We keep getting the same request from our dealers: growers with small, steep or wet plots want a battery-powered crop-spraying drone with four rotors and a 6 L tank that folds up and travels in a pickup. One person drives out, opens it, sprays, refills and swaps batteries all day, so opening, filling and battery changes can't need tools. Dealers will do the repairs, so damaged arms and blades must be replaceable on a bench. We plan on 1,000 a year.

It lifts 6 kg of spray and hovers 12 minutes with that load. Dealers already have chargers for 44.4 V packs, so stay with that voltage. Keep it under 13 kg ready to fly without spray, with full thrust at least 1.5 times the take-off weight. Open, it stands on a 1.8 m square landing pad. Folded, it fits a space 900 x 700 mm and 600 mm high. It has to put out at least 2 L a minute at 3 bar through standard ISO flat fan tips. Allow for 100 N upward at each rotor (full thrust and a gust), a full tank at 2 g, and a 20 N knock sideways at a spray tip. Everything outside gets pesticide, dust, sun and washing down.

We assemble here and have our own machine shop. Around us are sheet, tube and wire shops, foundries, forges, extruders, plastic and rubber moulders, printers, platers and board assemblers, plus the usual catalogue suppliers. Nobody we work with lays up carbon fibre.

## Design

**What 6 kg in the air demands**

1. **Weight and thrust.** The sprayer weighs about 12.8 kg empty with battery, so 18.8 kg at take-off, or 184 N. Each rotor carries 46 N on average in hover. The structure has to bear 100 N at each rotor, and the tank 120 N of liquid at 2 g.

2. **Rotors of 600 mm, 1,000 mm apart across and 706 mm along.**
   - The discs cover 1,600 x 1,306 mm, and neighbours clear each other by 106 mm.
   - Ideal hover power is about 375 W a rotor. With blade, motor and controller losses I estimate 2,730 W in all.
   - Rotors of 450 mm would need about 2,730 x 600/450 = 3,640 W, or 728 Wh for 12 minutes, which is more than the whole pack holds.
   - Rotors of 700 mm would leave 6 mm between discs at this spacing.

3. **Direct drive.** A 6215 outrunner of 150 rpm/V gives 9.55/150 x 40 A = 2.5 N m at the controller's limit. Hover needs about 1.44 N m on average at 3,650 rpm, and the motor is rated at 1.5. At 4,800 rpm thrust rises to 46 x (4,800/3,650)² = 80 N. Two 698 bearings carry the 8 mm shaft.

**Getting 1.6 m into a pickup**

4. **Arms fold sideways.** Fixed arms fail even with the blades folded: the motors alone span 1,000 + 70 = 1,070 mm. Folding down fails too, because a front motor reaches 334 + 35 = 369 mm from its pin and the arm is only 332 mm above the ground.
   - The front arms fold back 117° along the body.
   - The rear pins sit 40 mm farther out, so the rear arms then fold forward 90° outside them. At 92° their blades would touch the front ones near the hub.
   - The rear motors end 393.5 mm from the centre plane: 2 x (393.5 + 35) = 857 mm wide.

5. **A hinge locked by hand.** A 5 mm vertical pin lies 25 mm beside the tube's axis, so leads and hose pass straight through. A collar with an M38 x 2 thread draws a conical tongue tight. Six turns move it 12 mm and clear the 10 mm overlap. Its cone has 3 mm of travel left for wear. O-rings at the knuckle hold a folded arm by friction.

6. **Arm tubes of 7075 aluminium, 30 x 1.2 mm.** Carbon would be lighter, but we have no source for it. At the mouth of a front root clamp, 100 N x 433 mm = 43 N m on a 752 mm³ section gives 58 MPa. Even three times that, at the edge of a small hole, would be about 170 MPa, a third of the yield.

7. **Folding blades.** Each blade turns on a steel sleeve between hub and top plate, so its bolt is in double shear. A blade of about 38 g with its centre at 120 mm pulls 0.038 x 0.120 x 503² = 1,150 N at 4,800 rpm. Disc springs hold a folded blade still, and spin straightens it.

**Liquid, battery and electrics in one body**

8. **Two decks 44 mm apart.** Both are 2 mm thick, of 7075. At 2.5 mm the top one would weigh 0.12 kg more, and it needn't: the tank guide's ribs and the battery's well prop it close to where tank and battery rest. The cast root clamps are bolted between them, so the same bolts close the body and grip the arms.

9. **A lift-out tank through the middle.** A tank built into the frame would have to be filled and rinsed beside the electrics. This one drops through a guide sleeve that also leads spills past them. Channels of unequal width let it in one way only. Its column stands only 17 mm behind the rotors' centre, so trim changes little as it empties.

10. **Battery behind, pump and main boards ahead.** Twelve cells of 16 Ah hold 710 Wh. A fifth should stay in the pack, so 568 Wh count. Cells of 12 Ah would leave 426, too few for the 546 that 12 minutes take. The pack's foot hangs 90 mm above the ground. The pack slides down into a well and latches on both sides. Its socket floats 0.8 mm, more than the pack's side play of 0.2 to 0.5 mm, so the contacts carry hardly any side load.

11. **Controllers on the flank panels.** Each passes about 680 W in hover and loses perhaps 3%, or 20 W. The ribbed panel carries that heat outside.

12. **Spray under the rotors.** The nozzles hang below the motors, in the downwash. Four 015 tips give 4 x 0.6 = 2.4 L/min at 3 bar, and the pump is rated at 3.5 L/min and 4 bar. Diaphragm valves stop drips.

**Leads and hoses that survive folding**

13. Hover draws 2,730/44.4 = 61 A, which two 10 AWG leads carry. They are clipped one on the other so that their fields largely cancel at the compass. In each arm the motor's leads and the 6 mm hose lie in a loose twist on both sides of the hinge, which pays out the length that the fold takes. The flight board's six sockets differ in pin count, so no lead fits another's.

**How the pieces are made at 1,000 a year**

- Decks and hub plates: laser cut, so all their features are flat outlines and holes.
- Root clamps and leg sockets: die cast in A380, with draft. One clamp half serves all eight places.
- Flank panels and motor mounts: own 6063 extrusions of constant section, then sawn and drilled.
- Hinges, collars, blades and drop hangers: moulded in PA6-GF30. The seats and threads of hinges and collars are machined afterwards, because draft would spoil them.
- Canopy: moulded in ASA for sunlight. Tail holder, tank guide, board tray, lamp lens and flight board's case are moulded too.
- Tank: blow moulded in HDPE with neck and handle, parted through both.
- Filler cap: moulded in PP, its thread milled, which spares an unscrewing mould.
- Skids: bent from 18 x 1 mm tube. A landing at 2 g puts 92 N x 150 mm = 14 N m on each leg, or 64 MPa, so a wall of 1.2 mm would only add 64 g.
- Stubs, arm tubes and drop tubes: sawn and drilled. The drop tubes are phenolic, like the nose carrier, which is routed from sheet.
- Hubs: milled. Hinge bushes and blade sleeves: turned.
- Bought: motors, controllers, battery, pump, flow meter, radar, receivers, nozzles, valves, fittings and fasteners.

**Order of assembly**

1. Fit leg sockets, posts and tank guide to the bottom deck.
2. Pot the distribution board in its tray and screw it on. Hang the nose carrier with pump, meter and radar.
3. Add the tail holder, lower clamps, stubs and upper clamps. Fit the top deck and tighten the through bolts.
4. Clamp in the skids.
5. Bond and rivet each arm tube in its hinge leaf, pin the hinge, and clamp and rivet it to its stub.
6. Add collar, motor mount, motor, nozzle and rotor head. Draw leads and hoses through while the flanks are open.
7. Close the flanks, then fit flight controller, canopy, tank and battery.

For service, a blade lifts off its bolt once the four hub screws, the two blade nuts and the hub plate are removed. A flank panel comes off with six screws once tank and canopy are off.

**Check against the brief**

- 6 L: met. The tank holds about 7 L brimful.
- 12 minutes: not shown yet. 2,730 W x 0.2 h = 546 Wh, of 568 usable, which is close. The battery also puts the centre of mass about 40 mm behind the rotors' centre, so the rear motors give 1.44 x (1 + 40/353) = 1.6 N m, more than their rated 1.5. So the arms must move back until the centre of mass lies within 14 mm of the rotors' centre, or the motors be rated above 1.6 N m. Then a 12-minute hover with a full tank must prove the pack and the motors' heat.
- 44.4 V: met, 12 x 3.7 V.
- Under 13 kg: not shown yet, since 0.2 kg is a thin margin on estimates. The pieces come to 12.4 kg and the cables to about 0.4 kg, so 12.8 kg in all. A top deck of 2.5 mm and skids of 1.2 mm would make it 13.0 kg. The 0.2 kg left must also cover the tank's catches, and the first aircraft must be weighed. The aluminium tubes and decks are the price of having no carbon.
- Thrust of 1.5 times the weight: not shown yet. Four rotors at 80 N give 320/184 = 1.7, but in level flight the rear ones reach their limit first. The front ones then give 80 x 313/393 = 64 N, so 288/184 = 1.56. A thrust stand must confirm the 80 N.
- Landing pad: met, 1,600 x 1,306 mm.
- Folded space: met, 857 x 599 x 528 mm.
- 2 L/min through ISO tips: to be tested. The tips pass 2.4 L/min at 3 bar, but the pump's flow at that pressure must be measured.
- 100 N at a rotor: to be tested. The tubes bear it with ease, but the nylon hinge may creep and wear. Its lugs and collar must first be worked out for 100 N x 334 mm = 33 N m.
- Full tank at 2 g: not met upward. Downward it isn't shown: with the tank's own weight about 34 N rests on each of four 10 mm pads, or 0.4 MPa, but the bending of the tank's wall over them must be worked out. And nothing except weight holds the tank down, so a hard upset could lift it. Catches worked by hand must tie it to the top deck against the same 4 x 34 = 136 N. Still to be worked out are ledges that the blown tank's 2.2 mm wall can bear, and catches that a hand can reach between canopy and battery.
- 20 N at a tip: to be tested. The drop tube sees about 27 MPa, but the nozzle clamp's grip is unproven.
- No tools for folding, filling and batteries: met. Four collars, the filler cap and the pack's two latches are worked by hand.
- Bench repair: met. Blades unbolt, and an arm comes off when its leads and hose are unplugged and its hinge pin is driven out, which takes a bush with it that must be renewed.
- Pesticide, dust, sun and washing: not met yet, and still to be tested. Solvents in some sprays crack strained polycarbonate, so the lamp lens and the pack's case and latches need a resistant plastic.
- 1,000 a year: met by these processes.

Two more weak spots. At full thrust a blade with a neck of 6.2 mm would see about 80 MPa there in bending before centrifugal pull relieves it, which is high for damp nylon. So the neck is a quarter thicker outside the hub, for 80/1.25² = 51 MPa. But right at the hub's end it is still 6.3 mm thick, and there 40 N x 185 mm = 7.4 N m on a 105 mm³ section gives 70 MPa. That is still high, so the blade calls for a fatigue test. The root stays at 6.6 mm, or the bolts' shoulders would barely reach the top plate. If the test fails, root and neck must be thickened and the bolts given longer shoulders. And with four rotors, losing one means losing the aircraft. The pair that still balances gives 160 N against 184 N with a full tank and can't right the tilt toward the dead rotor, so the flight board must keep flights inside a boundary that the grower sets well clear of people, and refuse to start the motors without one. That software isn't in the model yet.

The model below doesn't have the tank's catches, the shifted arms or stronger motors, the resistant plastics or the boundary software, and the sprayer can't go on sale until they are in.

design.py (build123d, millimetres) builds the pieces and their assembly, and ends with product, the parts list, where each made piece names the folder of its shop programs. Its other words: bodies: what moves as one, the first standing still; joins: how the copies of a body hold; joints: a tree, each at 0 in the pose drawn; stops: copies that meet at the end of a range; cables: drawn only; order: each copy with the way it comes from, and how far; show: about six seconds of the product at work; carries: the load of its use; yearly: how many are made in a year; spec: the ratings, loads, sizes and flows of such a product; drives: what moves each axis; tools: tool points with their payload; balances: it walks, flies, swims or balances. Part 1 of 4:

FILE: design.py
"""Folding four-rotor crop sprayer, 6 L. The nose points to -y, the aircraft's left is +x, and x = y = 0 lies between the rotors."""

import functools
import math

from build123d import *


# Layout
ARM_Z = 332  # height of the arms' axes
ROTOR_X, ROTOR_Y = 500, 353
FRONT_SWEEP, REAR_SWEEP = 27, 24.5  # from the cross axis
FRONT_REACH, REAR_REACH = 391, 339  # from the hinge's inner end to the rotor
FRONT_FOLD, REAR_FOLD = 117, 128  # until the arm meets its neighbour or the body
REAR_FOLD_OVER = 90  # until its blades lie beside those of the folded front arm
DRAFT, PIN_DRAFT = 1, 0.6
SHUT_DRAFT = 3.5  # of a notch's sides, along which the mould's halves shut on each other
M3_CLEAR, M4_CLEAR = 3.4, 4.5
PILOT = 2.3  # for the 2.9 mm tapping screws

DECK_T, FLOOR_T, DECK_GAP = 2, 2, 44  # top deck, bottom deck, room between them
FLOOR = ARM_Z - DECK_GAP / 2  # upper face of the bottom deck
DECK_LOW, DECK_TOP = FLOOR - FLOOR_T, FLOOR + DECK_GAP + DECK_T  # their outer faces
DECK_PLAN = [(84, -231, 10), (118, -222, 10), (133, -160, 10), (133, 170, 6), (117, 203, 6), (92, 239, 6)]
BATTERY_PLAY = 1  # of the bottom deck's window round the battery
KEY_HOLE = 4  # in the top deck, over each screw of the leg sockets
CORNER_R = 3  # inside corners
EDGE_BREAK = 0.3  # of the decks' outlines and windows, on both faces; it is cut, but not drawn
DECK_POSTS = [(100, -214), (122, 128)]  # tie the decks at the nose and ahead of the rear arms
DECK_WINDOW = (40, -126, -84)  # for the signal leads
TRIM_T, TRIM_LIP = 1, 3  # rubber edging in the windows that leads pass
LEAD_CLIPS, CLIP_BORE, CLIP_T, CLIP_REACH = [(50, 150), (88, 48), (88, -8)], 10, 1.2, 13  # P-clips hold the battery's two leads together on the left

# Root clamps
CLAMP_L, CLAMP_W, CLAMP_GAP, CLAMP_WALL, CLAMP_RIB = 48, 60, 1, 2, 1.5
CLAMP_BOLT_X, CLAMP_BOLT_Y = (9, 39), 20.5
CAST_DRAFT = 2.2
PEG_D, PEG_HOLE = 4, 4.1

# Flank panels
PANEL_Y0, PANEL_Y1, PANEL_X = -72, 96, 149
PANEL_LOW, PANEL_TOP = 296, ARM_Z + DECK_GAP / 2
PANEL_WALL, PANEL_SHELF, PANEL_RIBS, PANEL_RIB_H = 1.8, 4, 11, 1
PANEL_SCREW_X, PANEL_SCREW_Y = 126, (-66, 12, 90)
SHELF_X = 108

# Skids
SKID_D, SKID_WALL, SKID_BEND = 18, 1, 50
SKID_X, SKID_Y, SKID_TOP, SKID_SPLAY = 87, 11, DECK_LOW - 4, 15.5  # the middle between its two ends
SKID_LEG, SKID_KNEE, SKID_TOE = 200, 82, 326  # half the span of the legs, length down to the knee, half the span at the ground
LEG_SOCKET_D, LEG_SOCKET_L, LEG_FLANGE_T, LEG_SCREW_X = 24, 30, 6, (-26, 19)
LEG_EAR_X, LEG_EAR_Z, LEG_EAR_T = -14.5, (-16, -25), 5.5
LEG_BORE = SKID_D + 0.1  # the tube slides in, and the slit closes on it

# Tail holder
WING_X, WING_Y0, WING_Y1, WING_BOLT = 74, 217, 238, (60, 231.5)
WING_RIBS, WING_DIMPLE = (54, 58.5, 63, 67.5, 72), (45, 326, 11)  # x of the ribs; x, z and diameter of the round recess beside them
WELL_X, WELL_Y0, WELL_WALL, WELL_BOLT = 40, 116, 1.8, (30, 110)  # the battery's well between the decks
RIB_PLAY, RAMP, RAMP_H = 0.2, 4, 11  # ribs in the well take the battery's side loads, and their ramps lead it in
CHIN_Y, CHIN_TILT, CHEEK_X = 252.5, 25, 17  # the face that carries the lamp
HOLDER_WALL = 2.2
SOCKET_Y, SOCKET_W, SOCKET_T = 241, 29, 15
SOCKET_EAR, SOCKET_SEAT, SOCKET_FLANGE = 20.5, 339, 2
SOCKET_PEG, SOCKET_FLOAT, SOCKET_LIFT = 6, 0.8, 0.2  # the socket floats on two pegs, by more than the battery's play
CONTACT_X, CONTACT_D, POLE_D = 6.5, 8.5, 7  # 7 mm bullet contacts, as in an AS150
LENS_W, LENS_H, LENS_DEEP, LENS_WALL = 35, 18, 6, 1.6
LAMP_LEAD_X = 12
LEAD_NOTCH_X, LEAD_NOTCH_H = (42.8, 57.5), 22  # in the front wall of each wing

# Nose carrier
CARRIER_POST, CARRIER_T = 45, 2.5
CARRIER_Z = DECK_LOW - CARRIER_POST - CARRIER_T  # its underside
CARRIER_X, CARRIER_Y = 48, (-221, -175, -121)

# Canopy
CANOPY_WALL = 2
CANOPY_RIM, CANOPY_TOP = 305, 409.5
CANOPY_FACETS = [  # a point on each, and the way it faces
    ((147, 0, CANOPY_RIM), (1, 0, 0.18)),  # flank
    ((146, -180, CANOPY_RIM), (1, -0.12, 0.19)),  # cheek
    ((133, 0, 384), (1, 0, 1)),  # shoulder
    ((0, 0, 410), (0.15, 0, 1)),  # roof
    ((0, 0, CANOPY_TOP), (0, 0, 1)),  # ridge
    ((0, -192, 410), (0.16, -0.2, 1)),  # brow
]
NOSE_FACETS = [((0, -241, 312), (0, -1, 0.025)), ((84, -241, 312), (0.2, -1, 0.06)), ((0, -225, 399.5), (0.17, -1, 0.9))]  # middle, corner, top
HOOD_FACETS = [((0, -251, CANOPY_RIM), (0, -1, 0.17)), ((138, -247, CANOPY_RIM), (0.035, -1, 0.22))]  # front edge of the roof and cheeks, which stand out round the nose
MOUTH_FACETS = [((136, -247, CANOPY_RIM), (1, 0.02, 0.165)), ((0, -235, 399.4), (0.155, 0.02, 1)), ((0, -215, 0), (0, 1, 0))]  # between the cheeks and under the brow
CANOPY_ROUND, NOSE_ROUND, MOUTH_ROUND = 4, 25, 2
EYEBROW_FACETS = [((148.2, 0, CANOPY_RIM), (1, 0, 0.025)), ((147, 0, 358), (1, 0, 1.1)), ((0, -82, CANOPY_RIM), (0, -1, 0.06)), ((0, 106, CANOPY_RIM), (0, 1, 0.06)), ((0, 0, 380), (0, 0, 1))]  # frames the flank panel
CANOPY_TAIL = [(166, CANOPY_RIM), (147, 420)]  # y, z of the rear edge
CANOPY_WELL = [(0, -74), (78, -74), (93, -58), (93, 108), (150, 182), (150, 260), (0, 260)]  # opening round the tank
ARM_NOTCH = [(-200, CANOPY_RIM - 1), (-186, 352), (-150, 352), (-136, CANOPY_RIM - 1)]  # y, z
CHIN_NOTCH = [(134, CANOPY_RIM - 1), (133, CANOPY_RIM + 2), (84, 312), (0, 315)]  # x, z
GILL_X, GILL_Z, GILL_H, GILL_L = 128, (319, 327, 335), 3, (25, 23, 20)
CANOPY_POSTS = [(122, 103), (106, -42)]  # the front pair lies under the tank
CANOPY_POST_H = 30

# Tank
TANK_Y = 17  # plane of its neck, handle and mould parting
TANK_WALL = 2.2
TANK_FLOOR, TANK_SEAT = 140, 359.5
COLUMN_X, COLUMN_Y = 76, 54
COLUMN_FACETS = [((COLUMN_X, 0, 0), (1, 0, 0)), ((0, TANK_Y - COLUMN_Y, 0), (0, -1, 0)), ((0, TANK_Y + COLUMN_Y, 0), (0, 1, 0)), ((0, 0, TANK_FLOOR), (0, 0, -1)), ((0, 0, 385), (0, 0, 1))]
WAIST_FACETS = [((78, 0, TANK_SEAT), (1, 0, -0.24)), ((0, -66, 0), (0, -1, 0)), ((0, 112, 0), (0, 1, 0)), ((0, 0, TANK_SEAT), (0, 0, -1)), ((0, 0, 428), (0, 0, 1))]
SHOULDER_FACETS = [
    ((128, 0, 412), (1, 0, -0.1)),  # side
    ((88, 0, 402), (0.1, 0, -1)),  # underside
    ((0, 116, 0), (0, 1, 0)),  # back
    ((128, 82, 412), (1, 0.8, -0.1)),  # rear corner
    ((0, -70, 0), (0, -1, 0)),  # front
    ((128, -46, 412), (1, -1, -0.1)),  # front corner
]
CROWN_Z, CROWN_R = 486, 258
CROWN = [(-90, -34), (-57, -1.5), (89, -1.5), (128, -38)]  # y, and height above the crown's arc; level under the handle
TANK_ROUND, TANK_BLEND = 8, 2
NOTCH_X, NOTCH_Y, NOTCH_Z = 45, 88, 402  # finger room ahead of the battery
CHANNEL_X, CHANNEL_DEEP = (30, 15), 6  # stiffening channels down the column, front and rear; being unequal, they let it in one way only
GUIDE_PLAY, GUIDE_WALL, GUIDE_LOW, GUIDE_TOP = 1, 1.8, 294, 358.5  # the sleeve that lines the tank's well
GUIDE_RIB_X, GUIDE_FIT = 66, 0.15  # its ribs between the decks, and its play in their windows
HANDLE_OUT = [(26, 470), (2, 530, 14), (-126, 508, 18), (-126, 440)]  # x, z
HANDLE_W, HANDLE_T, HANDLE_ROUND = 26, 18, 6
NECK_D, NECK_TILT, NECK_L = 110, 15, 62
NECK_X, NECK_Z = 88, 509  # middle of the mouth
NECK_BORE, BEAD_D, BEAD_Z, BEAD_H = 88, 116, -24, 6  # the bead lies under the cap's rim
OUTLET_HOLE, SPIGOT_D, SPIGOT_END, SEAL_T, SEAL_SQUEEZE = 21, 26, 126, 1.5, 0.3  # the outlet's spin-welded spigot and its rubber washer
VENT_HOLE, VENT_SEAT_D, VENT_SEAT_T, VENT_BOSS_H = 1.5, 16, 2, 7  # for the breather valve under the cap
BOWL_D, BOWL_Z, BOWL_TOP = 34, 112, 134  # the filter bowl under the tank's middle
PORT_X, PORT_Z, STRAINER_D = -34, 118, 17.6
TANK_FOOT_X, TANK_FOOT_Y, TANK_FOOT_H, TANK_FOOT_D = 52, 35, 32, (23, 17)
CAP_D, CAP_H, CAP_WALL, CAP_RIBS = 122, 27, 3, 12
CAP_DISH_D, CAP_DISH_H = 78, 7
GASKET_T, GASKET_D, GASKET_BORE, GASKET_SQUEEZE = 3, 113.4, 94, 1  # closed-cell EPDM foam
NECK_PITCH, NECK_TURNS, NECK_THREAD_Z = 6, 2, -19.5
NECK_ROOT_D, NECK_THREAD_D, NECK_LAND, NECK_FLANKS = 108, 112, 1.6, (5, 22)  # buttress thread, 2 deep; its lower and upper flank
CAP_PLAY, CAP_GROOVE, CAP_RELIEF = 0.6, 3.2, 9  # on the diameter; the width of the square groove; the run-out, which also holds the gasket
THREAD_LAND, THREAD_RAMP_R, THREAD_CUT_W = 1, 6, 3.1  # both ends of the cap's thread are cut off where the ridge is this thick; the radius and width of that cut

# Battery
BATTERY_X, BATTERY_Y0, BATTERY_Y1, BATTERY_Z = 37, 119, 226, 90
HEAD_X, HEAD_TOP, GRIP_TOP = 42, 384, 397
TAIL_PLAN = [(31, 228), (31, 246, 3), (20, 260, 3)]  # the battery's nose and the holder under it
TAIL_SEAM, TAIL_GAP = 350, 0.6  # the head seats on the top deck, and its nose stays clear of the holder
FOOT_CHAMFER = 2
LATCH_Y, LATCH_W, LATCH_T, LATCH_ROOT, LATCH_TOP = 176, 24, 1.5, 324, 373  # a tongue on each side, which the hand on the grip squeezes
LATCH_BITE, LATCH_PLAY, LATCH_SWING = 1.8, 0.2, 5  # its barb under the top deck

TUBE_D, TUBE_BORE = 30, 27.6
FRONT_STUB, REAR_STUB = 42, 78  # free length between root clamp and hinge
TUBE_OVER = 19  # past the rotor's axis
RIVET_D, RIVET_HOLE, RIVET_WELL = 4, 4.1, 9.5  # two blind rivets clock and hold each tube in the hinge
HOSE_EXIT, HOSE_HOLE = -114, 14  # from the rotor's axis; for a grommet
TWIST_R, TWIST_TURNS = 10, 1.5  # lead and hose lie in a loose twist on each side of the hinge, which pays out the 45 mm that the fold takes

# Folding hinge: x runs outward from its inner end, and the pin lies toward -y
PIN_X, PIN_Y, PIN_D, PIN_PRESS = 57, -25, 5, 0.05
SLEEVE_L, SLEEVE_D, BARREL_D = 28, 36, 40
STUB_SEAT, ROOT_RIVET_X, ROOT_RIVET_R = 47, 38.5, 18.5  # the stub runs on through sleeve and barrel; the rivets' heads lie in the lugs
COLLAR_X, TONGUE_END = 66, 76
TONGUE_TIP_R, TONGUE_TAPER, TAKE_UP = 19.35, 0.09, 3  # the cone that the collar draws together, and the travel left for tolerance and wear (0.54 on its diameter)
TONGUE_R = TONGUE_TIP_R + (TONGUE_END - 0.6 - COLLAR_X) * TONGUE_TAPER
LUG_IN, LUG_OUT, LUG_R = 19.5, 25, 9
LUG_PLAN = [(29.5, 15, 3.5), (41, 15, 4), (PIN_X + 12.5, PIN_Y - 1, LUG_R - 1), (PIN_X - 1, PIN_Y - 11, LUG_R - 2), (43.5, -32, 3), (43.5, -18), (29.5, 3, 3)]
LUG_POCKETS = [[(41, 10.5), (46.4, 1.4), (38.5, -6), (31.8, 3.6), (31.8, 6.6), (38, 7)], [(48, -1), (53.5, -10.5), (52, -15.2), (46.5, -17), (41, -8.5)]]
LUG_INSERTS = [(35, 11), (57, -16.5)]
KNUCKLE_R, KNUCKLE_H = 6.5, 38
DRAG_BORE, DRAG_CORD, DRAG_STEP = 9, 2, 0.9  # an O-ring on each end of the knuckle, squeezed by a quarter, holds the folded arm with 0.9 N m
HEEL_X, HEEL_Y, WEB_T, WEB_X1, WEB_CORE_Y = 51, -4, 3.8, 62.6, (-20.4, -18.2)  # two webs box the knuckle to the leaf's shell, against the thrust's twist
BUSH_D, BUSH_FLANGE, BUSH_LIP, BUSH_PRESS = 7, 10, 1, 0.08  # knurled on its seat
BUSH_L = LUG_OUT - KNUCKLE_H / 2 - 0.1
EAR_X, EAR_Y, EAR_D, EAR_H, SLIT = (7, 20), -21.5, 9, 7, 1.6
SOCKET_X0, SOCKET_X1, TUBE_PLAY = 58, 106, 0.1  # the outer tube's bored seat, which begins in the half shell
LEAF_RIVET_X, LEAF_RIVET_R, LEAF_RIVET_TILT = 70, 17.4, 45  # their heads are sunk under the collar
THREAD_D, THREAD_PITCH, THREAD_X, COLLAR_TURNS = 38, 2, 78, 6  # M38 x 2
COLLAR_D, COLLAR_L, COLLAR_FLUTES = 44, 49, 10
RING_BORE, RING_CORD, RING_Z, GROOVE_D, GROOVE_W = 29.5, 2, 45.8, 33.3, 2.6  # the O-ring in the collar's lip drags on the tube
COLLAR_THREAD_Z, COLLAR_RELIEF = 17, 4
COLLAR_STEP = SOCKET_X1 + TAKE_UP - COLLAR_X

# Motor mount and motor: the origin is where the rotor's axis meets the arm's
MOUNT_D, MOUNT_X0, MOUNT_X1, MOUNT_BEVEL, MOUNT_LEAD_IN = 35, -30, 23, 10, 0.6
TABLE_Y, TABLE_Z, TABLE_T = 26, 23, 3
JAW_T, JAW_GAP, JAW_Z, JAW_SCREW_Z, JAW_PITCH = 3.5, 2, -27, -22.5, 12  # the middle screw clamps metal on metal, the other two hold the drop hanger
MOTOR_SCREW_X, MOTOR_SCREW_Y = 12, 21.5
MOUNT_PIN_X, MOUNT_PIN_D, MOUNT_PIN_L = 12, 4, 10  # clocks the mount on the tube, and is shut in by the motor
LEAD_X, LEAD_HOLE = -19, 10  # way of the motor's leads
MOTOR_D, MOTOR_H, MOTOR_BASE_H = 70, 34, 6
STATOR_D, STATOR_Z, STATOR_H, STATOR_SLOTS, MAGNETS = 62, 11, 15, 24, 28  # 6215 motor
SHAFT_D, BEARING_D, BEARING_W = 8, 19, 6  # 698 bearings

# Hub and blades
ROTOR_R, BOLT_R, BOLT_D = 300, 21, 5
HUB_W, HUB_L, HUB_T, TOWER_L, TOWER_R = 17, 60, 8.7, 19, 3
HUB_FOOT, HUB_ARM_T = 28, 4.7  # the arms stand off the bell, with the bolts' heads under them
HUB_SCREW_X, HUB_SCREW_Y, HUB_PILOT = 5.5, 4.5, 4
ROOT_T, ROOT_R, WASHER_T, HUB_PLATE_T = 6.6, 10.5, 0.5, 2.5
PIVOT_D, BOLT_L, NUT_WASHER_T = 8, 16, 1.6  # the sleeve that the blade turns on; the bolt's shoulder (0 to 0.25 over length) fits reamed holes in hub and plate, and ends inside the plate
DISC_D, DISC_T, DISC_H, DISC_FREE = 16, 0.4, 0.6, 0.9  # each of two disc springs in series, as fitted and free: 143 N, and 0.14 N m of friction
PIVOT_L = ROOT_T + 3 * WASHER_T + 2 * DISC_H
TOWER_H = HUB_T + PIVOT_L
BLADE_ROWS = [  # radius, leading edge y and z, trailing edge y and z, thickness, thickness at the edges
    (27, 9.4, 0, -9.4, 0, 6.4, 5.6),
    (30, 9.3, 0.1, -9.4, -0.1, 6.3, 5.3),  # the hub's end; the neck thickens from here, clear of the washers
    (36, 9.4, 0.4, -10, -0.6, 7.75, 5),
    (52, 11.5, 3.2, -18, -5.5, 6.75, 2),
    (70, 15, 6.3, -29, -12.5, 5.2, 1),
    (88, 17, 7.5, -34, -15, 4.4, 1),
    (110, 16.5, 6.8, -32, -12.6, 3.9, 1),
    (140, 15, 5.2, -27, -9, 3.5, 1),
    (180, 13, 3.5, -21.5, -5.5, 3, 1),
    (220, 11.5, 2.4, -17, -3.6, 2.5, 1),
    (260, 10, 1.5, -13, -2.4, 2.1, 1),
    (ROTOR_R, 8.5, 0.8, -9.5, -1.5, 1.7, 1),
]
BLADE_FOLD = 105
BLADE_STEPS = [0, 0.09, 0.19, 0.33, 0.52, 0.76, 1]  # spacing of a skin's points along its curve

# Drop tube and nozzle: heights from the arm's axis
DROP_X = -8.5
DROP_D, DROP_BORE, DROP_TOP, DROP_END = 16, 13, -33, -174
HANGER_D, HANGER_END, HANGER_T, HANGER_L = 20.5, -73, 2.5, 36
FEED_D, FEED_BORE, FEED_Z, FEED_SLOPE, FEED_BEND, FEED_HOLE = 6, 4, -98, 37.5, 18, 10
UNION_FROM, UNION_L, UNION_D, UNION_GRIP = 35, 35, 12.5, 14
NOZZLE_TOP, VALVE_Z, NOZZLE_SEAT, NOZZLE_TIP = -160, -187, -219, -232
NOZZLE_SCREW_X, NOZZLE_SCREW_Z = -12.3, NOZZLE_TOP - 4.5
VALVE_NUT_D, VALVE_NUT_X, VALVE_KNOB_X = 35, (20, 33), 45

# Pump, meter and manifold
PUMP_Y, PUMP_W, PUMP_HEAD, PUMP_CAN_D, PUMP_CAN_L = -128, 52, 30, 40, 34
PUMP_SCREWS = [(x, PUMP_Y + y) for x in (-21, 21) for y in (-21, 21)]
MAIN_HOSE_D, METER_Y = 8, -146
MANIFOLD_Z, MANIFOLD_X = 340, (-20, -7, 7, 20)
RADAR_Y, RADAR_W, RADAR_L, RADAR_H = -202, 76, 46, 14
RADAR_SCREWS = [(x, RADAR_Y) for x in (-30, 30)]

# Electronics
BOARD_T, BOARD_HOLE = 1.6, 3.2
ESC_Y, ESC_EAR, ESC_SCREW_X = 39, 32, 114  # from the flank panel's middle; to its ears
ESC_X0, ESC_X1, ESC_L, ESC_H, ESC_EAR_T = 110, 144, 56, 15, 2.5
POWER_Y, POWER_W, POWER_L, POWER_T, POWER_LIFT = -80, 110, 72, 2, 4
TRAY_WALL, TRAY_GAP, TRAY_H, POTTING_H, TRAY_EAR = 1.4, 0.5, 12, 11, (60.5, 32)  # the distribution board is potted in a tray
POWER_HOLE_X, POWER_HOLE_Y = 50, 31
OUTLET_X, OUTLET_Y, XT60 = 46, (18, 0), (15.6, 8.1, 24)  # the speed controllers' plugs lie flat and look out at the flanks; their width, thickness and length
PUMP_OUTLET, XT30 = (21, -27), (10.2, 5.2, 22)  # the pump's plug looks forward
PLUG_PINS = 1.5  # from a socket's back
XT60_PINS, XT30_PINS = (7.2, 2.7), (5, 1.9)  # pitch and hole
BULK_CAPACITORS, SURGE_DIODE, CONVERTERS, COIL_AT = (14, 11), (0, 10), [(-27, -9), (18, -9)], (11.4, 2.4)  # the board's large parts; each coil from its converter
BATTERY_LEADS, RADAR_LEAD, LINK_LEAD, PULSE_LEAD = (7, 26), (-34, -30), (-8, -30), (8, -30)  # soldered in, and led out through the potting
FLIGHT_Y, FLIGHT_W, FLIGHT_L = -166, 56, 44
FLIGHT_HOLES = [(x, y) for x in (-24, 24) for y in (-18, 18)]
CASE_WALL, CASE_BASE_H, CASE_LID_H, CASE_LAP, PAD_T = 2, 9, 9, 1.5, 4
SOCKET_ROW = 17.2
FLIGHT_SLOTS = [(-18, 18, y - 3.2, y + 3.2) for y in (SOCKET_ROW, -SOCKET_ROW)]
REAR_LEADS, FRONT_LEADS = [(-13.5, 2), (-11, 2), (-8.5, 2), (-6, 2), (2, 3), (12, 3)], [(-11, 3), (0, 2), (11, 3)]  # x and diameter, where they pass the slots' seals
GNSS_AT, RECEIVER_AT = (-62, -202), (62, -202)
TANK_PADS = [(55, -50), (60, 92)]

ROTOR_ANGLES = (60.5, 111.5, 107.5, 79)


UP = (Align.CENTER, Align.CENTER, Align.MIN)
DOWN = (Align.CENTER, Align.CENTER, Align.MAX)
BOTH = (1, -1)


def tan(degrees):
    return math.tan(math.radians(degrees))


def polar(length, degrees):
    return length * math.cos(math.radians(degrees)), length * math.sin(math.radians(degrees))


def outline(points):
    """A face through corners (x, y); a third number rounds that corner."""
    corners = [p[:2] for p in points]
    if sum(a[0] * b[1] - a[1] * b[0] for a, b in zip(corners, corners[1:] + corners[:1])) < 0:
        corners.reverse()
    face = Face(Wire.make_polygon(corners))
    for x, y, *radius in points:
        if radius and radius[0] > 0:
            face = face.fillet_2d(radius[0], [face.vertices().sort_by_distance((x, y, 0))[0]])
    return face


def mirrored(half):
    """The corners of an outline's +x half, and their mirror images."""
    return [*half, *[(-x, *rest) for x, *rest in reversed(half) if x]]


def turned(profile, axis=Axis.Z):
    """A solid of revolution: corners (radius, z) about Z, or (x, radius) about X."""
    return Solid.revolve(Plane.XZ * outline(profile), 360, axis)


def block(x0, x1, y0, y1, z0, z1):
    return Solid.make_box(abs(x1 - x0), abs(y1 - y0), abs(z1 - z0), Plane((min(x0, x1), min(y0, y1), min(z0, z1))))


def rod(d, start, end, end_d=None):
    """A cylinder, or with end_d a cone, between two points."""
    way = Vector(end) - Vector(start)
    plane = Plane(start, z_dir=way)
    return Solid.make_cone(d / 2, end_d / 2, way.length, plane) if end_d and end_d != d else Solid.make_cylinder(d / 2, way.length, plane)


def post(d, x, y, z0, z1, draft=DRAFT):
    """A round boss or core pin that is d across at z0 and narrows toward z1."""
    return rod(d, (x, y, z0), (x, y, z1), d - 2 * abs(z1 - z0) * tan(draft))


def inset(points, by):
    """The corners of a polygon with every side moved inward."""
    sense = math.copysign(1, sum(a[0] * b[1] - a[1] * b[0] for a, b in zip(points, points[1:] + points[:1])))
    moved = []
    for before, here, after in zip(points[-1:] + points[:-1], points, points[1:] + points[:1]):
        u, v = (Vector(here[:2]) - Vector(before[:2])).normalized(), (Vector(after[:2]) - Vector(here[:2])).normalized()
        at = Vector(here[:2]) + Vector(-u.Y - v.Y, u.X + v.X) * (sense * by / (1 + u.dot(v)))
        convex = math.copysign(1, u.cross(v).Z * sense)
        moved.append((at.X, at.Y, *[max(r - convex * by, 0.3) for r in here[2:]]))
    return moved


def drafted(points, z0, z1, draft=DRAFT):
    """A prism that has this outline at z0 and narrows toward z1."""
    ends = [Pos(0, 0, z0) * outline(points), Pos(0, 0, z1) * outline(inset(points, abs(z1 - z0) * tan(draft)))]
    return Solid.make_loft([end.outer_wire() for end in ends], ruled=True)


def hollow(points, z0, z1, radius, draft=DRAFT):
    """The room in a moulding: it opens with this outline at z0, and its floor at z1 meets the walls in a radius."""
    room = drafted(points, z0, z1, draft)
    return room.fillet(radius, room.faces().sort_by(Axis.Z)[-1 if z1 > z0 else 0].edges())


def rectangle(x0, x1, y0, y1, radius=0):
    return [(x, y, radius) if radius else (x, y) for x, y in ((x0, y0), (x1, y0), (x1, y1), (x0, y1))]


def faceted(facets, wall=0.0, radius=0.0, blank=None):
    """What lies of a blank behind facets (a point and the outward direction, on the +x side) and their mirror images; wall moves them in, radius rounds the edges."""
    body = blank or block(-400, 400, -400, 400, 0, 700)
    for point, outward in facets:
        for side in BOTH[: 1 + bool(outward[0])]:
            normal = Vector(side * outward[0], *outward[1:]).normalized()
            body = body.split(Plane(Vector(side * point[0], *point[1:]) - normal * (wall + max(radius - wall, 0)), z_dir=normal), Keep.BOTTOM)
    return body.offset_3d([], radius - wall, kind=Kind.ARC) if radius > wall else body


def seam(part, *bodies):
    """The edges of a part along which the skins of these bodies meet."""
    skins = [body.shell() for body in bodies]
    return [edge for edge in part.edges() if all(skin.distance_to(edge @ 0.5) < 0.001 for skin in skins)]


def arm_layout(side, end):
    """side: 1 left, -1 right; end: -1 front, 1 rear. Its frame has x along the arm, from the hinge's inner end."""
    sweep, reach, stub, fold = (REAR_SWEEP, REAR_REACH, REAR_STUB, REAR_FOLD) if end > 0 else (FRONT_SWEEP, FRONT_REACH, FRONT_STUB, FRONT_FOLD)
    heading = end * sweep if side > 0 else 180 - end * sweep
    dx, dy = polar(reach, heading)
    at = Pos(side * ROTOR_X - dx, end * ROTOR_Y - dy, ARM_Z) * Rot(0, 0, heading)
    hand = side * end  # 1: the pin lies on the arm's right, and the rotor turns anticlockwise
    return dict(name=("rear" if end > 0 else "front") + (" left" if side > 0 else " right"), side=side, end=end, hand=hand, reach=reach, stub=stub, fold=fold, heading=heading,
                at=at, hinge=at * Rot(90 - 90 * hand, 0, 0), clamp=at * Pos(-stub - CLAMP_L, 0, 0), tip=at * Pos(reach, 0, 0))


ARMS = [arm_layout(side, end) for end in (-1, 1) for side in BOTH]
SKIDS = [Pos(side * SKID_X, SKID_Y, SKID_TOP) * Rot(0, 0, 90 - 90 * side) * Rot(0, -SKID_SPLAY, 0) for side in BOTH]
SKID_DROP = (SKID_TOP - SKID_D / 2) / math.cos(math.radians(SKID_SPLAY))


def skid_corners():
    """The skid's centre line in its own plane, x = 0; z = 0 at its two ends."""
    half = [(SKID_LEG, 0), (SKID_LEG, -SKID_KNEE), (SKID_TOE, -SKID_DROP)]
    return [(0, y, z) for y, z in mirrored(half)]


def make_skid():
    with BuildPart() as skid:
        with BuildLine() as way:
            FilletPolyline(*skid_corners(), radius=SKID_BEND)
        with BuildSketch(Plane(skid_corners()[0])):
            Circle(SKID_D / 2)
            Circle(SKID_D / 2 - SKID_WALL, mode=Mode.SUBTRACT)
        sweep(path=way.line)
    return skid.part


def spot(place, x=0, y=0, z=0):
    """A point of a placed piece, in the product's frame."""
    return tuple(round(v, 3) for v in (place * Pos(x, y, z)).position)


def pairs(points):
    return [(side * x, y) for x, y in points for side in BOTH]


CLAMP_BOLTS = [spot(arm["clamp"], x, side * CLAMP_BOLT_Y)[:2] for arm in ARMS for x in CLAMP_BOLT_X for side in BOTH]
LEG_SCREWS = [(side * (SKID_X + x), SKID_Y + end * SKID_LEG) for side in BOTH for end in BOTH for x in LEG_SCREW_X]
PANEL_SCREWS = [(side * PANEL_SCREW_X, y) for side in BOTH for y in PANEL_SCREW_Y]
CARRIER_POSTS = pairs([(CARRIER_X, y) for y in CARRIER_Y])
POWER_PEGS, TRAY_SCREWS = ([(a * x, b * y) for a in BOTH for b in BOTH] for x, y in ((POWER_HOLE_X, POWER_HOLE_Y), TRAY_EAR))
CLIP_SCREWS = [(x + CLIP_REACH, y) for x, y in LEAD_CLIPS]
HOLDER_BOLTS = pairs([WING_BOLT, WELL_BOLT])
TOP_WINDOW = rectangle(-DECK_WINDOW[0], *DECK_WINDOW, 8)
METER_WINDOW = rectangle(-12, 27, METER_Y - 12, METER_Y + 12, 10)


def guide_plan(z, wall):
    """The tank guide at a height: its bore, or with wall what lies that far outside it."""
    front, rear, (wide, narrow) = TANK_Y - COLUMN_Y, TANK_Y + COLUMN_Y, CHANNEL_X
    column = [(wide, front + CHANNEL_DEEP, 5), (wide + CHANNEL_DEEP, front, 2), (COLUMN_X, front, TANK_ROUND), (COLUMN_X, rear, TANK_ROUND), (narrow + CHANNEL_DEEP, rear, 2), (narrow, rear - CHANNEL_DEEP, 5)]
    return inset(mirrored(column), -GUIDE_PLAY - (z - GUIDE_LOW) * tan(PIN_DRAFT) - wall)


def deck_plan(lower):
    """Outline, windows and holes (x, y, diameter) of a deck."""
    windows = [guide_plan(FLOOR if lower else PANEL_TOP, GUIDE_WALL + GUIDE_FIT)]
    holes = [(*p, M4_CLEAR) for p in CLAMP_BOLTS + HOLDER_BOLTS] + [(*p, M3_CLEAR) for p in PANEL_SCREWS + pairs(DECK_POSTS)]
    if lower:
        tail = [(TAIL_PLAN[0][0] + 1, DECK_PLAN[-1][1], CORNER_R), (TAIL_PLAN[1][0] + 1, TAIL_PLAN[1][1] + 0.5, 3), (27.5, CHIN_Y - 0.3, 3)]
        windows += [inset(rectangle(-BATTERY_X, BATTERY_X, BATTERY_Y0, BATTERY_Y1, 2), -BATTERY_PLAY), METER_WINDOW]
        holes += [(*p, M4_CLEAR) for p in LEG_SCREWS + CLIP_SCREWS] + [(*p, M3_CLEAR) for p in CARRIER_POSTS + [(x, POWER_Y + y) for x, y in TRAY_SCREWS]]
    else:
        tail = [(WELL_X, DECK_PLAN[-1][1], CORNER_R), (WELL_X, WELL_Y0, CORNER_R)]
        windows += [TOP_WINDOW]
        holes += [(*p, M3_CLEAR) for p in pairs(CANOPY_POSTS)] + [(*p, KEY_HOLE) for p in LEG_SCREWS]
    return mirrored(DECK_PLAN + tail), windows, holes


def carrier_plan():
    edge = CARRIER_X + 6
    border = mirrored([(edge, CARRIER_Y[0] - 7, 5), (edge, CARRIER_Y[-1] + 8, 5), (PUMP_W / 2, PUMP_Y + PUMP_W / 2 + 2, 5)])
    holes = [(*p, M3_CLEAR) for p in CARRIER_POSTS + PUMP_SCREWS + RADAR_SCREWS]
    return border, [rectangle(-8, 8, METER_Y - 8, METER_Y + 8, 7), rectangle(14, 34, -175, -164, 5)], holes


def make_plate(thick, border, windows, holes):
    with BuildPart() as plate:
        with BuildSketch():
            add(outline(border))
            add([outline(window) for window in windows], mode=Mode.SUBTRACT)
            for d in sorted({hole[2] for hole in holes}):
                with Locations(*[hole[:2] for hole in holes if hole[2] == d]):
                    Circle(d / 2, mode=Mode.SUBTRACT)
        extrude(amount=thick)
    return plate.part


def make_top_deck():
    return make_plate(DECK_T, *deck_plan(False))


def make_bottom_deck():
    return make_plate(FLOOR_T, *deck_plan(True))


def make_nose_carrier():
    return make_plate(CARRIER_T, *carrier_plan())


@functools.cache
def make_root_clamp():
    """The upper half: a flange at the split, a saddle with a peg, and ribs and bosses that rise to the deck."""
    low, top, w, rib = CLAMP_GAP / 2, DECK_GAP / 2, CLAMP_W / 2, CLAMP_RIB / 2
    bolts = [(x, side * CLAMP_BOLT_Y) for x in CLAMP_BOLT_X for side in BOTH]
    solid = rod(TUBE_D + 2 * CLAMP_WALL, (0, 0, 0), (CLAMP_L, 0, 0)).fuse(*[post(8.2, x, y, top, low, -CAST_DRAFT) for x, y in bolts])
    with BuildPart() as clamp:
        add(drafted(rectangle(0, CLAMP_L, -w, w, 1.5), low, top))
        for x0, x1 in ((CLAMP_RIB + 0.4, CLAMP_L / 2 - rib), (CLAMP_L / 2 + rib, CLAMP_L - CLAMP_RIB - 0.4)):
            for y0, y1 in ((-w - 5, -CLAMP_BOLT_Y - rib), (rib - CLAMP_BOLT_Y, CLAMP_BOLT_Y - rib), (CLAMP_BOLT_Y + rib, w + 5)):
                add(drafted(rectangle(x0, x1, y0, y1, 1.5), top, low + CLAMP_WALL, CAST_DRAFT) - solid, mode=Mode.SUBTRACT)
        add(rod(TUBE_D, (-1, 0, 0), (CLAMP_L + 1, 0, 0)), mode=Mode.SUBTRACT)
        add(post(PEG_D, CLAMP_L / 2, 0, TUBE_D / 2 + 0.5, TUBE_BORE / 2, 5))
        add([post(M4_CLEAR, x, y, top, 0, -1.5) for x, y in bolts], mode=Mode.SUBTRACT)
    return clamp.part


def panel_section():
    """Corners (x, z) of the extruded flank panel: a ribbed face, a shelf and a flange between the decks, both thick where they are tapped, and a return under them."""
    face, shelf, pad = PANEL_X - PANEL_RIB_H, FLOOR + PANEL_SHELF, PANEL_SCREW_X + 5
    back, pitch = face - PANEL_WALL, (PANEL_TOP - PANEL_LOW - 2) / (PANEL_RIBS - 1)
    ribs = [corner for k in range(PANEL_RIBS) for z in [PANEL_LOW + k * pitch] for corner in ((face, z - 0.4), (PANEL_X, z), (PANEL_X, z + 2), (face, z + 2.4))][1:-1]
    return [*ribs, (PANEL_SCREW_X - 5, PANEL_TOP), (PANEL_SCREW_X - 5, PANEL_TOP - PANEL_SHELF), (pad, PANEL_TOP - PANEL_SHELF), (pad + 3, PANEL_TOP - PANEL_WALL), (back, PANEL_TOP - PANEL_WALL),
            (back, shelf), (SHELF_X, shelf), (SHELF_X, FLOOR), (pad, FLOOR), (pad + 3, shelf - PANEL_WALL), (back, shelf - PANEL_WALL), (back, PANEL_LOW + PANEL_WALL), (pad, PANEL_LOW + PANEL_WALL), (pad, PANEL_LOW)]


PANEL_MIDDLE = (PANEL_Y0 + PANEL_Y1) / 2


def controller_screws():
    """y of the screws on a panel's shelf, from the panel's middle."""
    return [way * (ESC_Y + ear * ESC_EAR) for way in BOTH for ear in BOTH]


def make_flank_panel():
    """y = 0 is its middle."""
    with BuildPart() as panel:
        add(across_y(panel_section(), PANEL_Y0 - PANEL_MIDDLE, PANEL_Y1 - PANEL_MIDDLE))
        add([post(3, PANEL_SCREW_X, y - PANEL_MIDDLE, FLOOR, PANEL_TOP, 0) for y in PANEL_SCREW_Y], mode=Mode.SUBTRACT)  # M3
        add([post(3, ESC_SCREW_X, y, FLOOR, FLOOR + PANEL_SHELF, 0) for y in controller_screws()], mode=Mode.SUBTRACT)  # M3
    return panel.part


ON_DECK = Rot(0, SKID_SPLAY, 0) * Pos(0, 0, DECK_LOW - SKID_TOP)  # the deck's underside, seen from a skid's end


def leg_socket_pocket():
    return drafted(rectangle(-17, -11, -4, 4, 1.5), 12, -3, 2.5)


def leg_socket_casting():
    """z = 0 is the skid's end, which comes from below."""
    inner, outer = LEG_SCREW_X
    with BuildPart() as socket:
        half = [(inner - 5.5, 5.5, 4), (-7, 13.6, 10), (7, 13.6, 10), (outer + 5.5, 5.5, 4)]
        add(drafted(half + [(x, -y, r) for x, y, r in reversed(half)], 14, -14, 1.5) & (ON_DECK * block(-50, 50, -20, 20, -LEG_FLANGE_T, 0)))
        below = ON_DECK * block(-50, 50, -20, 20, -60, -1)
        add(post(LEG_SOCKET_D + 1, 0, 0, 8, -LEG_SOCKET_L) & below)
        add(drafted(rectangle(LEG_EAR_X - 4.5, -8, -LEG_EAR_T - 0.9, LEG_EAR_T + 0.9, 1.5), 10, -LEG_SOCKET_L) & below)
        add(turned([(0, -0.5), (SKID_D / 2 - 1.2, -0.5, 0.6), (SKID_D / 2 - 0.3, 0.9 - LEG_SOCKET_L), (SKID_D / 2 + 0.6, -LEG_SOCKET_L), (0, -LEG_SOCKET_L)]), mode=Mode.SUBTRACT)
        add(post(SKID_D - 4, 0, 0, 10, -1, 2), mode=Mode.SUBTRACT)
        add(drafted(rectangle(-30, -5, -1.4, 1.4), -LEG_SOCKET_L, -6), mode=Mode.SUBTRACT)
        add(leg_socket_pocket(), mode=Mode.SUBTRACT)
    return socket.part


def make_leg_socket():
    with BuildPart() as socket:
        add(leg_socket_casting())
        add(turned([(0, LEG_BORE / 2 / tan(59)), (LEG_BORE / 2, 0), (LEG_BORE / 2, -LEG_SOCKET_L), (0, -LEG_SOCKET_L)]), mode=Mode.SUBTRACT)
        add([ON_DECK * post(4, x, 0, 1, -LEG_FLANGE_T - 1, 0) for x in LEG_SCREW_X], mode=Mode.SUBTRACT)  # M4
        for z in LEG_EAR_Z:
            add([rod(M3_CLEAR, (LEG_EAR_X, 0, z), (LEG_EAR_X, 8, z)), rod(3, (LEG_EAR_X, 0, z), (LEG_EAR_X, -8, z))], mode=Mode.SUBTRACT)  # M3
    return socket.part


LENS_AT = Pos(0, CHIN_Y, FLOOR) * Rot(-CHIN_TILT, 0, 0) * Rot(0, 0, 180) * Rot(90, 0, 0) * Pos(0, 0.2, 2 - LENS_DEEP)


def holder_plan():
    return mirrored([(WELL_X, TAIL_PLAN[0][1], 4), (WELL_X, WING_Y0), (WING_X, WING_Y0), (WING_X, WING_Y1 - 1.5), (TAIL_PLAN[0][0], WING_Y1 - 1.5), *TAIL_PLAN[1:]])


def holder_room(wall):
    """The room under the tail holder; with wall = 0 its whole body."""
    return drafted(inset(holder_plan(), wall), TAIL_SEAM - wall, FLOOR - bool(wall), -DRAFT)


def holder_hollow():
    """The room between the holder's walls, rounded in every corner."""
    low, high = FLOOR - 1, TAIL_SEAM - HOLDER_WALL
    opening = inset(holder_plan(), HOLDER_WALL - (high - low) * tan(DRAFT))
    return hollow([(x, y, max([*r, 2])) for x, y, *r in opening], low, high, HOLDER_WALL / 2)


def holder_notches():
    leads = [drafted(rectangle(*(side * x for x in LEAD_NOTCH_X), WING_Y0 - 2.5, WING_Y0 + 5), FLOOR, FLOOR + LEAD_NOTCH_H, SHUT_DRAFT) for side in BOTH]
    chin = across_x([(CHIN_Y, FLOOR), (CHIN_Y + 40 * tan(CHIN_TILT), FLOOR + 40), (300, FLOOR + 40), (300, FLOOR)], -100, 100)
    window = [(x, y if y > 0 else -6, *r) for x, y, *r in inset(lens_outline(), -0.12)]
    return [*leads, chin, LENS_AT * drafted(window, -BOARD_T - 0.2, LENS_DEEP, 0)]


def wing_dimples(reach):
    x, z, d = WING_DIMPLE
    return [rod(d, (side * x, WING_Y1 - 2.3, z), (side * x, WING_Y1 + reach, z), d + 0.1 * reach) for side in BOTH]


def well_ribs():
    """Each stands before a plain land of the battery's case."""
    rib = drafted(rectangle(RIB_PLAY, RAMP - 0.6, -1.3, 1.3), FLOOR, TAIL_SEAM - 1, 0.5) & across_y([(0, FLOOR), (0, TAIL_SEAM - RAMP_H), (RAMP, TAIL_SEAM), (RAMP, FLOOR)], -2, 2)
    places = [(side * BATTERY_X, y, 90 - 90 * side) for side in BOTH for y in (BATTERY_Y0 + 6, BATTERY_Y1 - 6)]
    places += [(side * (BATTERY_X - 5.5), y, turn) for side in BOTH for y, turn in ((BATTERY_Y0, -90), (BATTERY_Y1, 90))]
    return [Pos(x, y) * Rot(0, 0, turn) * rib for x, y, turn in places]


@functools.cache
def make_tail_holder():
    outer, peg_end = WELL_X + WELL_WALL, SOCKET_SEAT - SOCKET_FLANGE - SOCKET_LIFT
    well = [(outer, WING_Y0 + 1.5), (outer, WELL_Y0 - WELL_WALL, 3 + WELL_WALL), (-outer, WELL_Y0 - WELL_WALL, 3 + WELL_WALL), (-outer, WING_Y0 + 1.5),
            (-WELL_X, WING_Y0 + 1.5), (-WELL_X, WELL_Y0, 3), (WELL_X, WELL_Y0, 3), (WELL_X, WING_Y0 + 1.5)]
    with BuildPart() as holder:
        add(holder_room(0))
        for side in BOTH:  # ribs, which rise to the top deck
            add([drafted(rectangle(side * x - 1.2, side * x + 1.2, WING_Y1 - 3.4, WING_Y1 + 0.6), FLOOR, PANEL_TOP, PIN_DRAFT) for x in WING_RIBS])
        add(holder_hollow(), mode=Mode.SUBTRACT)
        add([drafted([(side * x, CHIN_Y + y) for x, y in ((CHEEK_X, 3), (CHEEK_X + 4.5, -1.1), (30, -1.1), (30, 10), (CHEEK_X, 10))], TAIL_SEAM - 1, FLOOR, PIN_DRAFT) & holder_room(1) for side in BOTH])  # close the chin beside the lamp
        add(drafted(well, PANEL_TOP, FLOOR, -PIN_DRAFT))
        add(well_ribs())
        add(across_x([(LATCH_Y + y, z) for y, z in mirrored([(LATCH_W / 2 + 1.5, PANEL_TOP - 12), (LATCH_W / 2 + 3, PANEL_TOP + 1)])], -50, 50), mode=Mode.SUBTRACT)  # for the battery's barbs
        for x, y in pairs([WING_BOLT]):
            add([post(9, x, y, TAIL_SEAM - 1, FLOOR, PIN_DRAFT), post(9, x, y, TAIL_SEAM - 1, PANEL_TOP)])
        add([post(9, x, y, PANEL_TOP, FLOOR, -PIN_DRAFT) for x, y in pairs([WELL_BOLT])])
        with Locations(*HOLDER_BOLTS):
            add(turned([(0, FLOOR), (M4_CLEAR / 2 + 0.3, FLOOR), (M4_CLEAR / 2, ARM_Z), (M4_CLEAR / 2 + 0.3, PANEL_TOP), (0, PANEL_TOP)]), mode=Mode.SUBTRACT)
        for x, y in pairs([(SOCKET_EAR, SOCKET_Y)]):
            add([post(9, x, y, TAIL_SEAM - 1, SOCKET_SEAT), post(SOCKET_PEG, x, y, SOCKET_SEAT, peg_end, 0)])
            add(post(PILOT + 0.1, x, y, peg_end, TAIL_SEAM - 2.5, PIN_DRAFT), mode=Mode.SUBTRACT)
        add(drafted(inset(rectangle(-SOCKET_W / 2, SOCKET_W / 2, SOCKET_Y - SOCKET_T / 2, SOCKET_Y + SOCKET_T / 2), -SOCKET_FLOAT - 0.1), TAIL_SEAM + 1, TAIL_SEAM - 4), mode=Mode.SUBTRACT)
        add(holder_notches() + wing_dimples(3), mode=Mode.SUBTRACT)
    return holder.part

def lens_outline():
    return mirrored([(LENS_W / 2, 0), (LENS_W / 2 - 0.6, LENS_H, 3)])


def make_lamp_lens():
    """z = 0 is its open back."""
    with BuildPart() as lens:
        add(drafted(lens_outline(), 0, LENS_DEEP, 0.5))
        chamfer(lens.edges().group_by(Axis.Z)[-1], 1)
        add(hollow([(x, y, *(r or [1])) for x, y, *r in inset(lens_outline(), LENS_WALL)], 0, LENS_DEEP - LENS_WALL, LENS_WALL / 2), mode=Mode.SUBTRACT)
    return lens.part


NECK_AT = Pos(NECK_X, TANK_Y, NECK_Z) * Rot(0, NECK_TILT, 0)


def across_x(points, x0, x1):
    """A prism along X through corners (y, z)."""
    return Solid.extrude(Plane.YZ.offset(x0) * outline(points), (x1 - x0, 0, 0))


def across_y(points, y0, y1):
    """A prism along Y through corners (x, z)."""
    return Solid.extrude(Plane.XZ.offset(-y0) * outline(points), (0, y1 - y0, 0))


@functools.cache
def canopy_body(wall):
    """The canopy as a solid, or with wall the room inside it; it runs on below the rim and behind the tail."""
    front = faceted(NOSE_FACETS, wall, NOSE_ROUND)
    if not wall:
        front = front.fuse(faceted(HOOD_FACETS) - faceted(MOUTH_FACETS, 0, MOUTH_ROUND))
    return (faceted(CANOPY_FACETS, wall, CANOPY_ROUND) & front).fuse(faceted(EYEBROW_FACETS, wall)).clean()


def canopy_room():
    """The room under the canopy, rounded by half a wall where the nose meets roof and cheeks, and in the frames over the flank panels."""
    with BuildPart(mode=Mode.PRIVATE) as room:
        add(faceted(CANOPY_FACETS, CANOPY_WALL, CANOPY_ROUND))
        add(faceted(NOSE_FACETS, CANOPY_WALL, NOSE_ROUND), mode=Mode.INTERSECT)
        fillet([edge for edge in room.edges(Select.NEW) if edge.bounding_box().max.Z > CANOPY_RIM], CANOPY_WALL / 2)
        add(faceted(EYEBROW_FACETS, CANOPY_WALL, 1.5 * CANOPY_WALL))
    return room.part


def canopy_side_view():
    return across_x([(-300, CANOPY_RIM), *CANOPY_TAIL, (-300, CANOPY_TAIL[-1][1])], -200, 200)


def canopy_notches():
    low, high = CANOPY_RIM - 1, PANEL_TOP + 1
    flare = (high - low) * tan(SHUT_DRAFT)  # the opening round the flank panel widens downward
    panel = [(PANEL_Y0 - 1 - flare, low), (PANEL_Y0 - 1, high), (PANEL_Y1 + 1, high), (PANEL_Y1 + 1 + flare, low)]
    return [across_x(ARM_NOTCH, -200, 200), across_x(panel, -200, 200), across_y(mirrored(CHIN_NOTCH), -300, -215)]


def canopy_gills():
    return [across_y([(side * GILL_X, z), (side * (GILL_X - length), z), (side * (GILL_X - length + 4), z + GILL_H), (side * GILL_X, z + GILL_H)], -260, -222) for side in BOTH for z, length in zip(GILL_Z, GILL_L)]


@functools.cache
def make_canopy():
    seat = DECK_TOP + CANOPY_POST_H
    with BuildPart() as canopy:
        add(canopy_body(0))
        add(canopy_side_view(), mode=Mode.INTERSECT)
        fillet(seam(canopy, faceted(NOSE_FACETS, 0, NOSE_ROUND), faceted(MOUTH_FACETS, 0, MOUTH_ROUND)), CANOPY_WALL / 2)  # root of the brow and cheeks
        fillet(seam(canopy, faceted(EYEBROW_FACETS), faceted(CANOPY_FACETS, 0, CANOPY_ROUND)), CANOPY_WALL / 2)  # roots of the frames
        add(canopy_room(), mode=Mode.SUBTRACT)
        add([post(12, x, y, seat + 14, seat, 3) & canopy_body(CANOPY_WALL / 2) for x, y in pairs(CANOPY_POSTS)])
        add([post(7.4, x, y, seat + 14, seat + CANOPY_WALL, 2) for x, y in pairs(CANOPY_POSTS)], mode=Mode.SUBTRACT)
        add([post(M3_CLEAR, x, y, seat + 5, seat - 1, 0) for x, y in pairs(CANOPY_POSTS)], mode=Mode.SUBTRACT)
        add(drafted(mirrored(CANOPY_WELL[1:-1]), 420, 360, 1.5), mode=Mode.SUBTRACT)
        add(canopy_notches() + canopy_gills(), mode=Mode.SUBTRACT)
    return canopy.part


def tank_handle(wall):
    hole = inset(HANDLE_OUT, HANDLE_T - wall)
    hole = [(*p[:2], 8 + wall) if len(p) > 2 else (p[0], 420) for p in hole]
    with BuildPart(mode=Mode.PRIVATE) as handle:
        add(across_y(inset(HANDLE_OUT, wall), TANK_Y - HANDLE_W / 2 + wall, TANK_Y + HANDLE_W / 2 - wall))
        add(across_y(hole, TANK_Y - HANDLE_W, TANK_Y + HANDLE_W), mode=Mode.SUBTRACT)
        fillet([e for f in handle.faces().filter_by(Axis.Y) for e in f.edges() if e.bounding_box().max.Z > 480], HANDLE_ROUND - wall)
    return handle.part


def neck_thread(tip_d, base_d, land, z, turns, flanks):
    """A right-hand ridge that rises from z, turn by turn; it is land wide at its tip."""
    lower, upper = (land / 2 + (tip_d - base_d) / 2 * tan(flank) for flank in flanks)
    section = Plane.YZ * outline([(tip_d / 2, z - land / 2), (tip_d / 2, z + land / 2), (base_d / 2, z + upper), (base_d / 2, z - lower)])
    path = Helix(NECK_PITCH, NECK_PITCH, tip_d / 2, (0, 0, z), mode=Mode.PRIVATE).rotate(Axis.Z, 90)
    turn = Solid.sweep(section, path.edge(), is_frenet=True)
    return [Pos(0, 0, k * NECK_PITCH) * turn for k in range(turns)]


def tank_crown():
    """The arched top, less the radius of the tank's edges."""
    section = [(y, CROWN_R + rise, *r) for y, rise, *r in CROWN] + [(CROWN[-1][0], CROWN_R - 150), (CROWN[0][0], CROWN_R - 150)]
    face = Plane.YZ * outline(inset(section, TANK_ROUND))
    return Solid.revolve(face.rotate(Axis.Y, -80), 160, Axis.Y).moved(Pos(0, 0, CROWN_Z - CROWN_R))


@functools.cache
def tank_body(wall):
    """The tank as a solid, or with wall the room inside it."""
    notch = [((NOTCH_X, 116, 0), (1, -0.05, 0)), ((0, NOTCH_Y, 0), (0, -1, 0)), ((0, 140, 0), (0, 1, 0)), ((0, 116, NOTCH_Z + 4), (0, -0.05, 1)), ((0, 0, 330), (0, 0, -1))]
    root, bead, r, low = NECK_ROOT_D / 2 - wall, BEAD_D / 2 - wall, NECK_D / 2 - wall, BEAD_Z - BEAD_H
    swell = [(root, BEAD_Z - 0.7 * wall), (bead, BEAD_Z - 1.5 - 0.7 * wall, 2.5 - wall), (bead, low - 0.5 + 0.3 * wall, 2.5 - wall), (r, low - 4 + 0.2 * wall)]
    neck = NECK_AT * turned([(0, -wall), (root, -wall, 3.2 - wall), *swell, (r, -NECK_L), (0, -NECK_L)])
    with BuildPart(mode=Mode.PRIVATE) as tank:
        add(faceted(COLUMN_FACETS, wall, TANK_ROUND))
        for side, x in zip((-1, 1), CHANNEL_X):
            y = TANK_Y + side * (COLUMN_Y - CHANNEL_DEEP - wall)
            channel = [(x + wall * 0.4, y, 4 + wall), (x + wall * 0.4 + 12, y + side * 12)]
            add(drafted(mirrored(channel), TANK_FLOOR - 5, TANK_SEAT + 20, 0), mode=Mode.SUBTRACT)
        for feature in (faceted(WAIST_FACETS, wall, TANK_ROUND), faceted(SHOULDER_FACETS, wall, TANK_ROUND, tank_crown()), tank_handle(wall), neck):
            add(feature)
            fillet(tank.edges(Select.NEW), TANK_BLEND + wall)
        add(faceted(notch, -wall, 4), mode=Mode.SUBTRACT)
        fillet(tank.edges(Select.NEW), 4 - wall)
        ridge = neck_thread(2 * root + 0.8, 2 * root - 0.4, 0.4, NECK_THREAD_Z, NECK_TURNS, (65, 65)) if wall else neck_thread(NECK_THREAD_D, NECK_ROOT_D - 0.8, NECK_LAND, NECK_THREAD_Z, NECK_TURNS, NECK_FLANKS)
        for turn in ridge:
            add(NECK_AT * turn)
    return tank.part


@functools.cache
def make_tank():
    with BuildPart() as tank:
        add(tank_body(0))
        add(tank_body(TANK_WALL), mode=Mode.SUBTRACT)
        add(NECK_AT * turned([(0, 1), (NECK_BORE / 2, 1), (NECK_BORE / 2, -TANK_WALL, 2), (NECK_BORE / 2 + 3, -TANK_WALL), (0, -8)]), mode=Mode.SUBTRACT)
        add(post(OUTLET_HOLE, 0, TANK_Y, TANK_FLOOR - 1, TANK_FLOOR + 5, 0), mode=Mode.SUBTRACT)
    return tank.part


@functools.cache
def make_tank_guide():
    """Lines the tank's well: it spares the column the decks' edges, keys it, and leads spills past the electrics."""
    with BuildPart() as guide:
        add([drafted(guide_plan(PANEL_TOP, GUIDE_WALL), PANEL_TOP, z, PIN_DRAFT) for z in (GUIDE_LOW, GUIDE_TOP)])
        for side in BOTH:
            face = TANK_Y + side * (COLUMN_Y + GUIDE_PLAY)
            add([drafted(rectangle(x - 1.1, x + 1.1, face, face + side * 6), PANEL_TOP, FLOOR, 0.5) for x in (GUIDE_RIB_X, -GUIDE_RIB_X)])
        add(drafted(guide_plan(GUIDE_LOW, 0), GUIDE_LOW, GUIDE_TOP, -PIN_DRAFT), mode=Mode.SUBTRACT)
        add(drafted(guide_plan(GUIDE_TOP, 0.9), GUIDE_TOP, GUIDE_TOP - 3, 22), mode=Mode.SUBTRACT)
    return guide.part


CAP_THREAD_Z = NECK_THREAD_Z - GASKET_T + GASKET_SQUEEZE + (CAP_GROOVE - NECK_LAND) / 2 - 0.25  # the gasket holds the groove's lower flank against the neck's ridge


@functools.cache
def filler_cap_moulding():
    """z = 0 is the face that presses the gasket on the neck."""
    top, rim, r, bore, dish = CAP_WALL, CAP_WALL - CAP_H, CAP_D / 2 - 2.8, NECK_ROOT_D / 2, CAP_DISH_D / 2
    seat, low = VENT_SEAT_D / 2, -CAP_DISH_H - VENT_BOSS_H
    with BuildPart() as cap:
        add(turned([(0, top - CAP_DISH_H), (dish - 3, top - CAP_DISH_H, 2), (dish, top, 2), (r, top, 3), (r + 0.4, rim), (bore + 2, rim), (bore + 0.25, rim + 1), (bore, 0), (dish + 2, 0), (dish - 1, -CAP_DISH_H, 2),
                    (seat + 2, -CAP_DISH_H), (seat + 1.8, low), (seat + 0.3, low), (seat, low + 0.3), (seat, low + VENT_SEAT_T + 0.3), (seat - 0.8, low + VENT_SEAT_T + 0.3), (seat - 0.9, -CAP_DISH_H), (0, -CAP_DISH_H)]))
        with PolarLocations(0, CAP_RIBS):
            add(drafted(rectangle(r - 1.3, CAP_D / 2, -2.2, 2.2, 1), rim, top - 3))
        add(post(VENT_HOLE, 0, 0, top, -CAP_DISH_H, 0), mode=Mode.SUBTRACT)
    return cap.part


def blunt_ends():
    """The level cuts that take the feathers off the cap's thread, at the run-out and at the rim: the height of a cut's middle, and the angles that it runs between."""
    def angle(z, flank):  # where the groove's upper (1) or lower (-1) flank passes this height
        return (90 + 360 * (z - flank * CAP_GROOVE / 2 - CAP_THREAD_Z) / NECK_PITCH) % 360

    run_out, rim = -CAP_RELIEF, CAP_WALL - CAP_H
    inner, outer = angle(run_out - THREAD_LAND, 1), angle(rim + 1 + THREAD_LAND, -1)
    return [(run_out, inner, inner + 70), (rim + 1, outer - 130, outer)]


def make_filler_cap():
    groove, bore = NECK_THREAD_D + CAP_PLAY, (NECK_ROOT_D + CAP_PLAY) / 2
    with BuildPart() as cap:
        add(filler_cap_moulding())
        add(turned([(bore - 2, 0), (groove / 2 + 0.1, 0), (groove / 2 + 0.1, -CAP_RELIEF), (bore, -CAP_RELIEF), (bore, -CAP_H), (bore - 2, -CAP_H)]), mode=Mode.SUBTRACT)
        for turn in neck_thread(groove, NECK_ROOT_D, CAP_GROOVE, CAP_THREAD_Z - NECK_PITCH, NECK_TURNS + 2, (0, 0)):
            add(turn, mode=Mode.SUBTRACT)
        for z, start, end in blunt_ends():
            with BuildSketch(Plane.XY.offset(z)):
                SlotArc(CenterArc((0, 0), groove / 2 + 0.1 - THREAD_RAMP_R, start, end - start, mode=Mode.PRIVATE), 2 * THREAD_RAMP_R)
            extrude(amount=THREAD_CUT_W / 2, both=True, mode=Mode.SUBTRACT)
    return cap.part
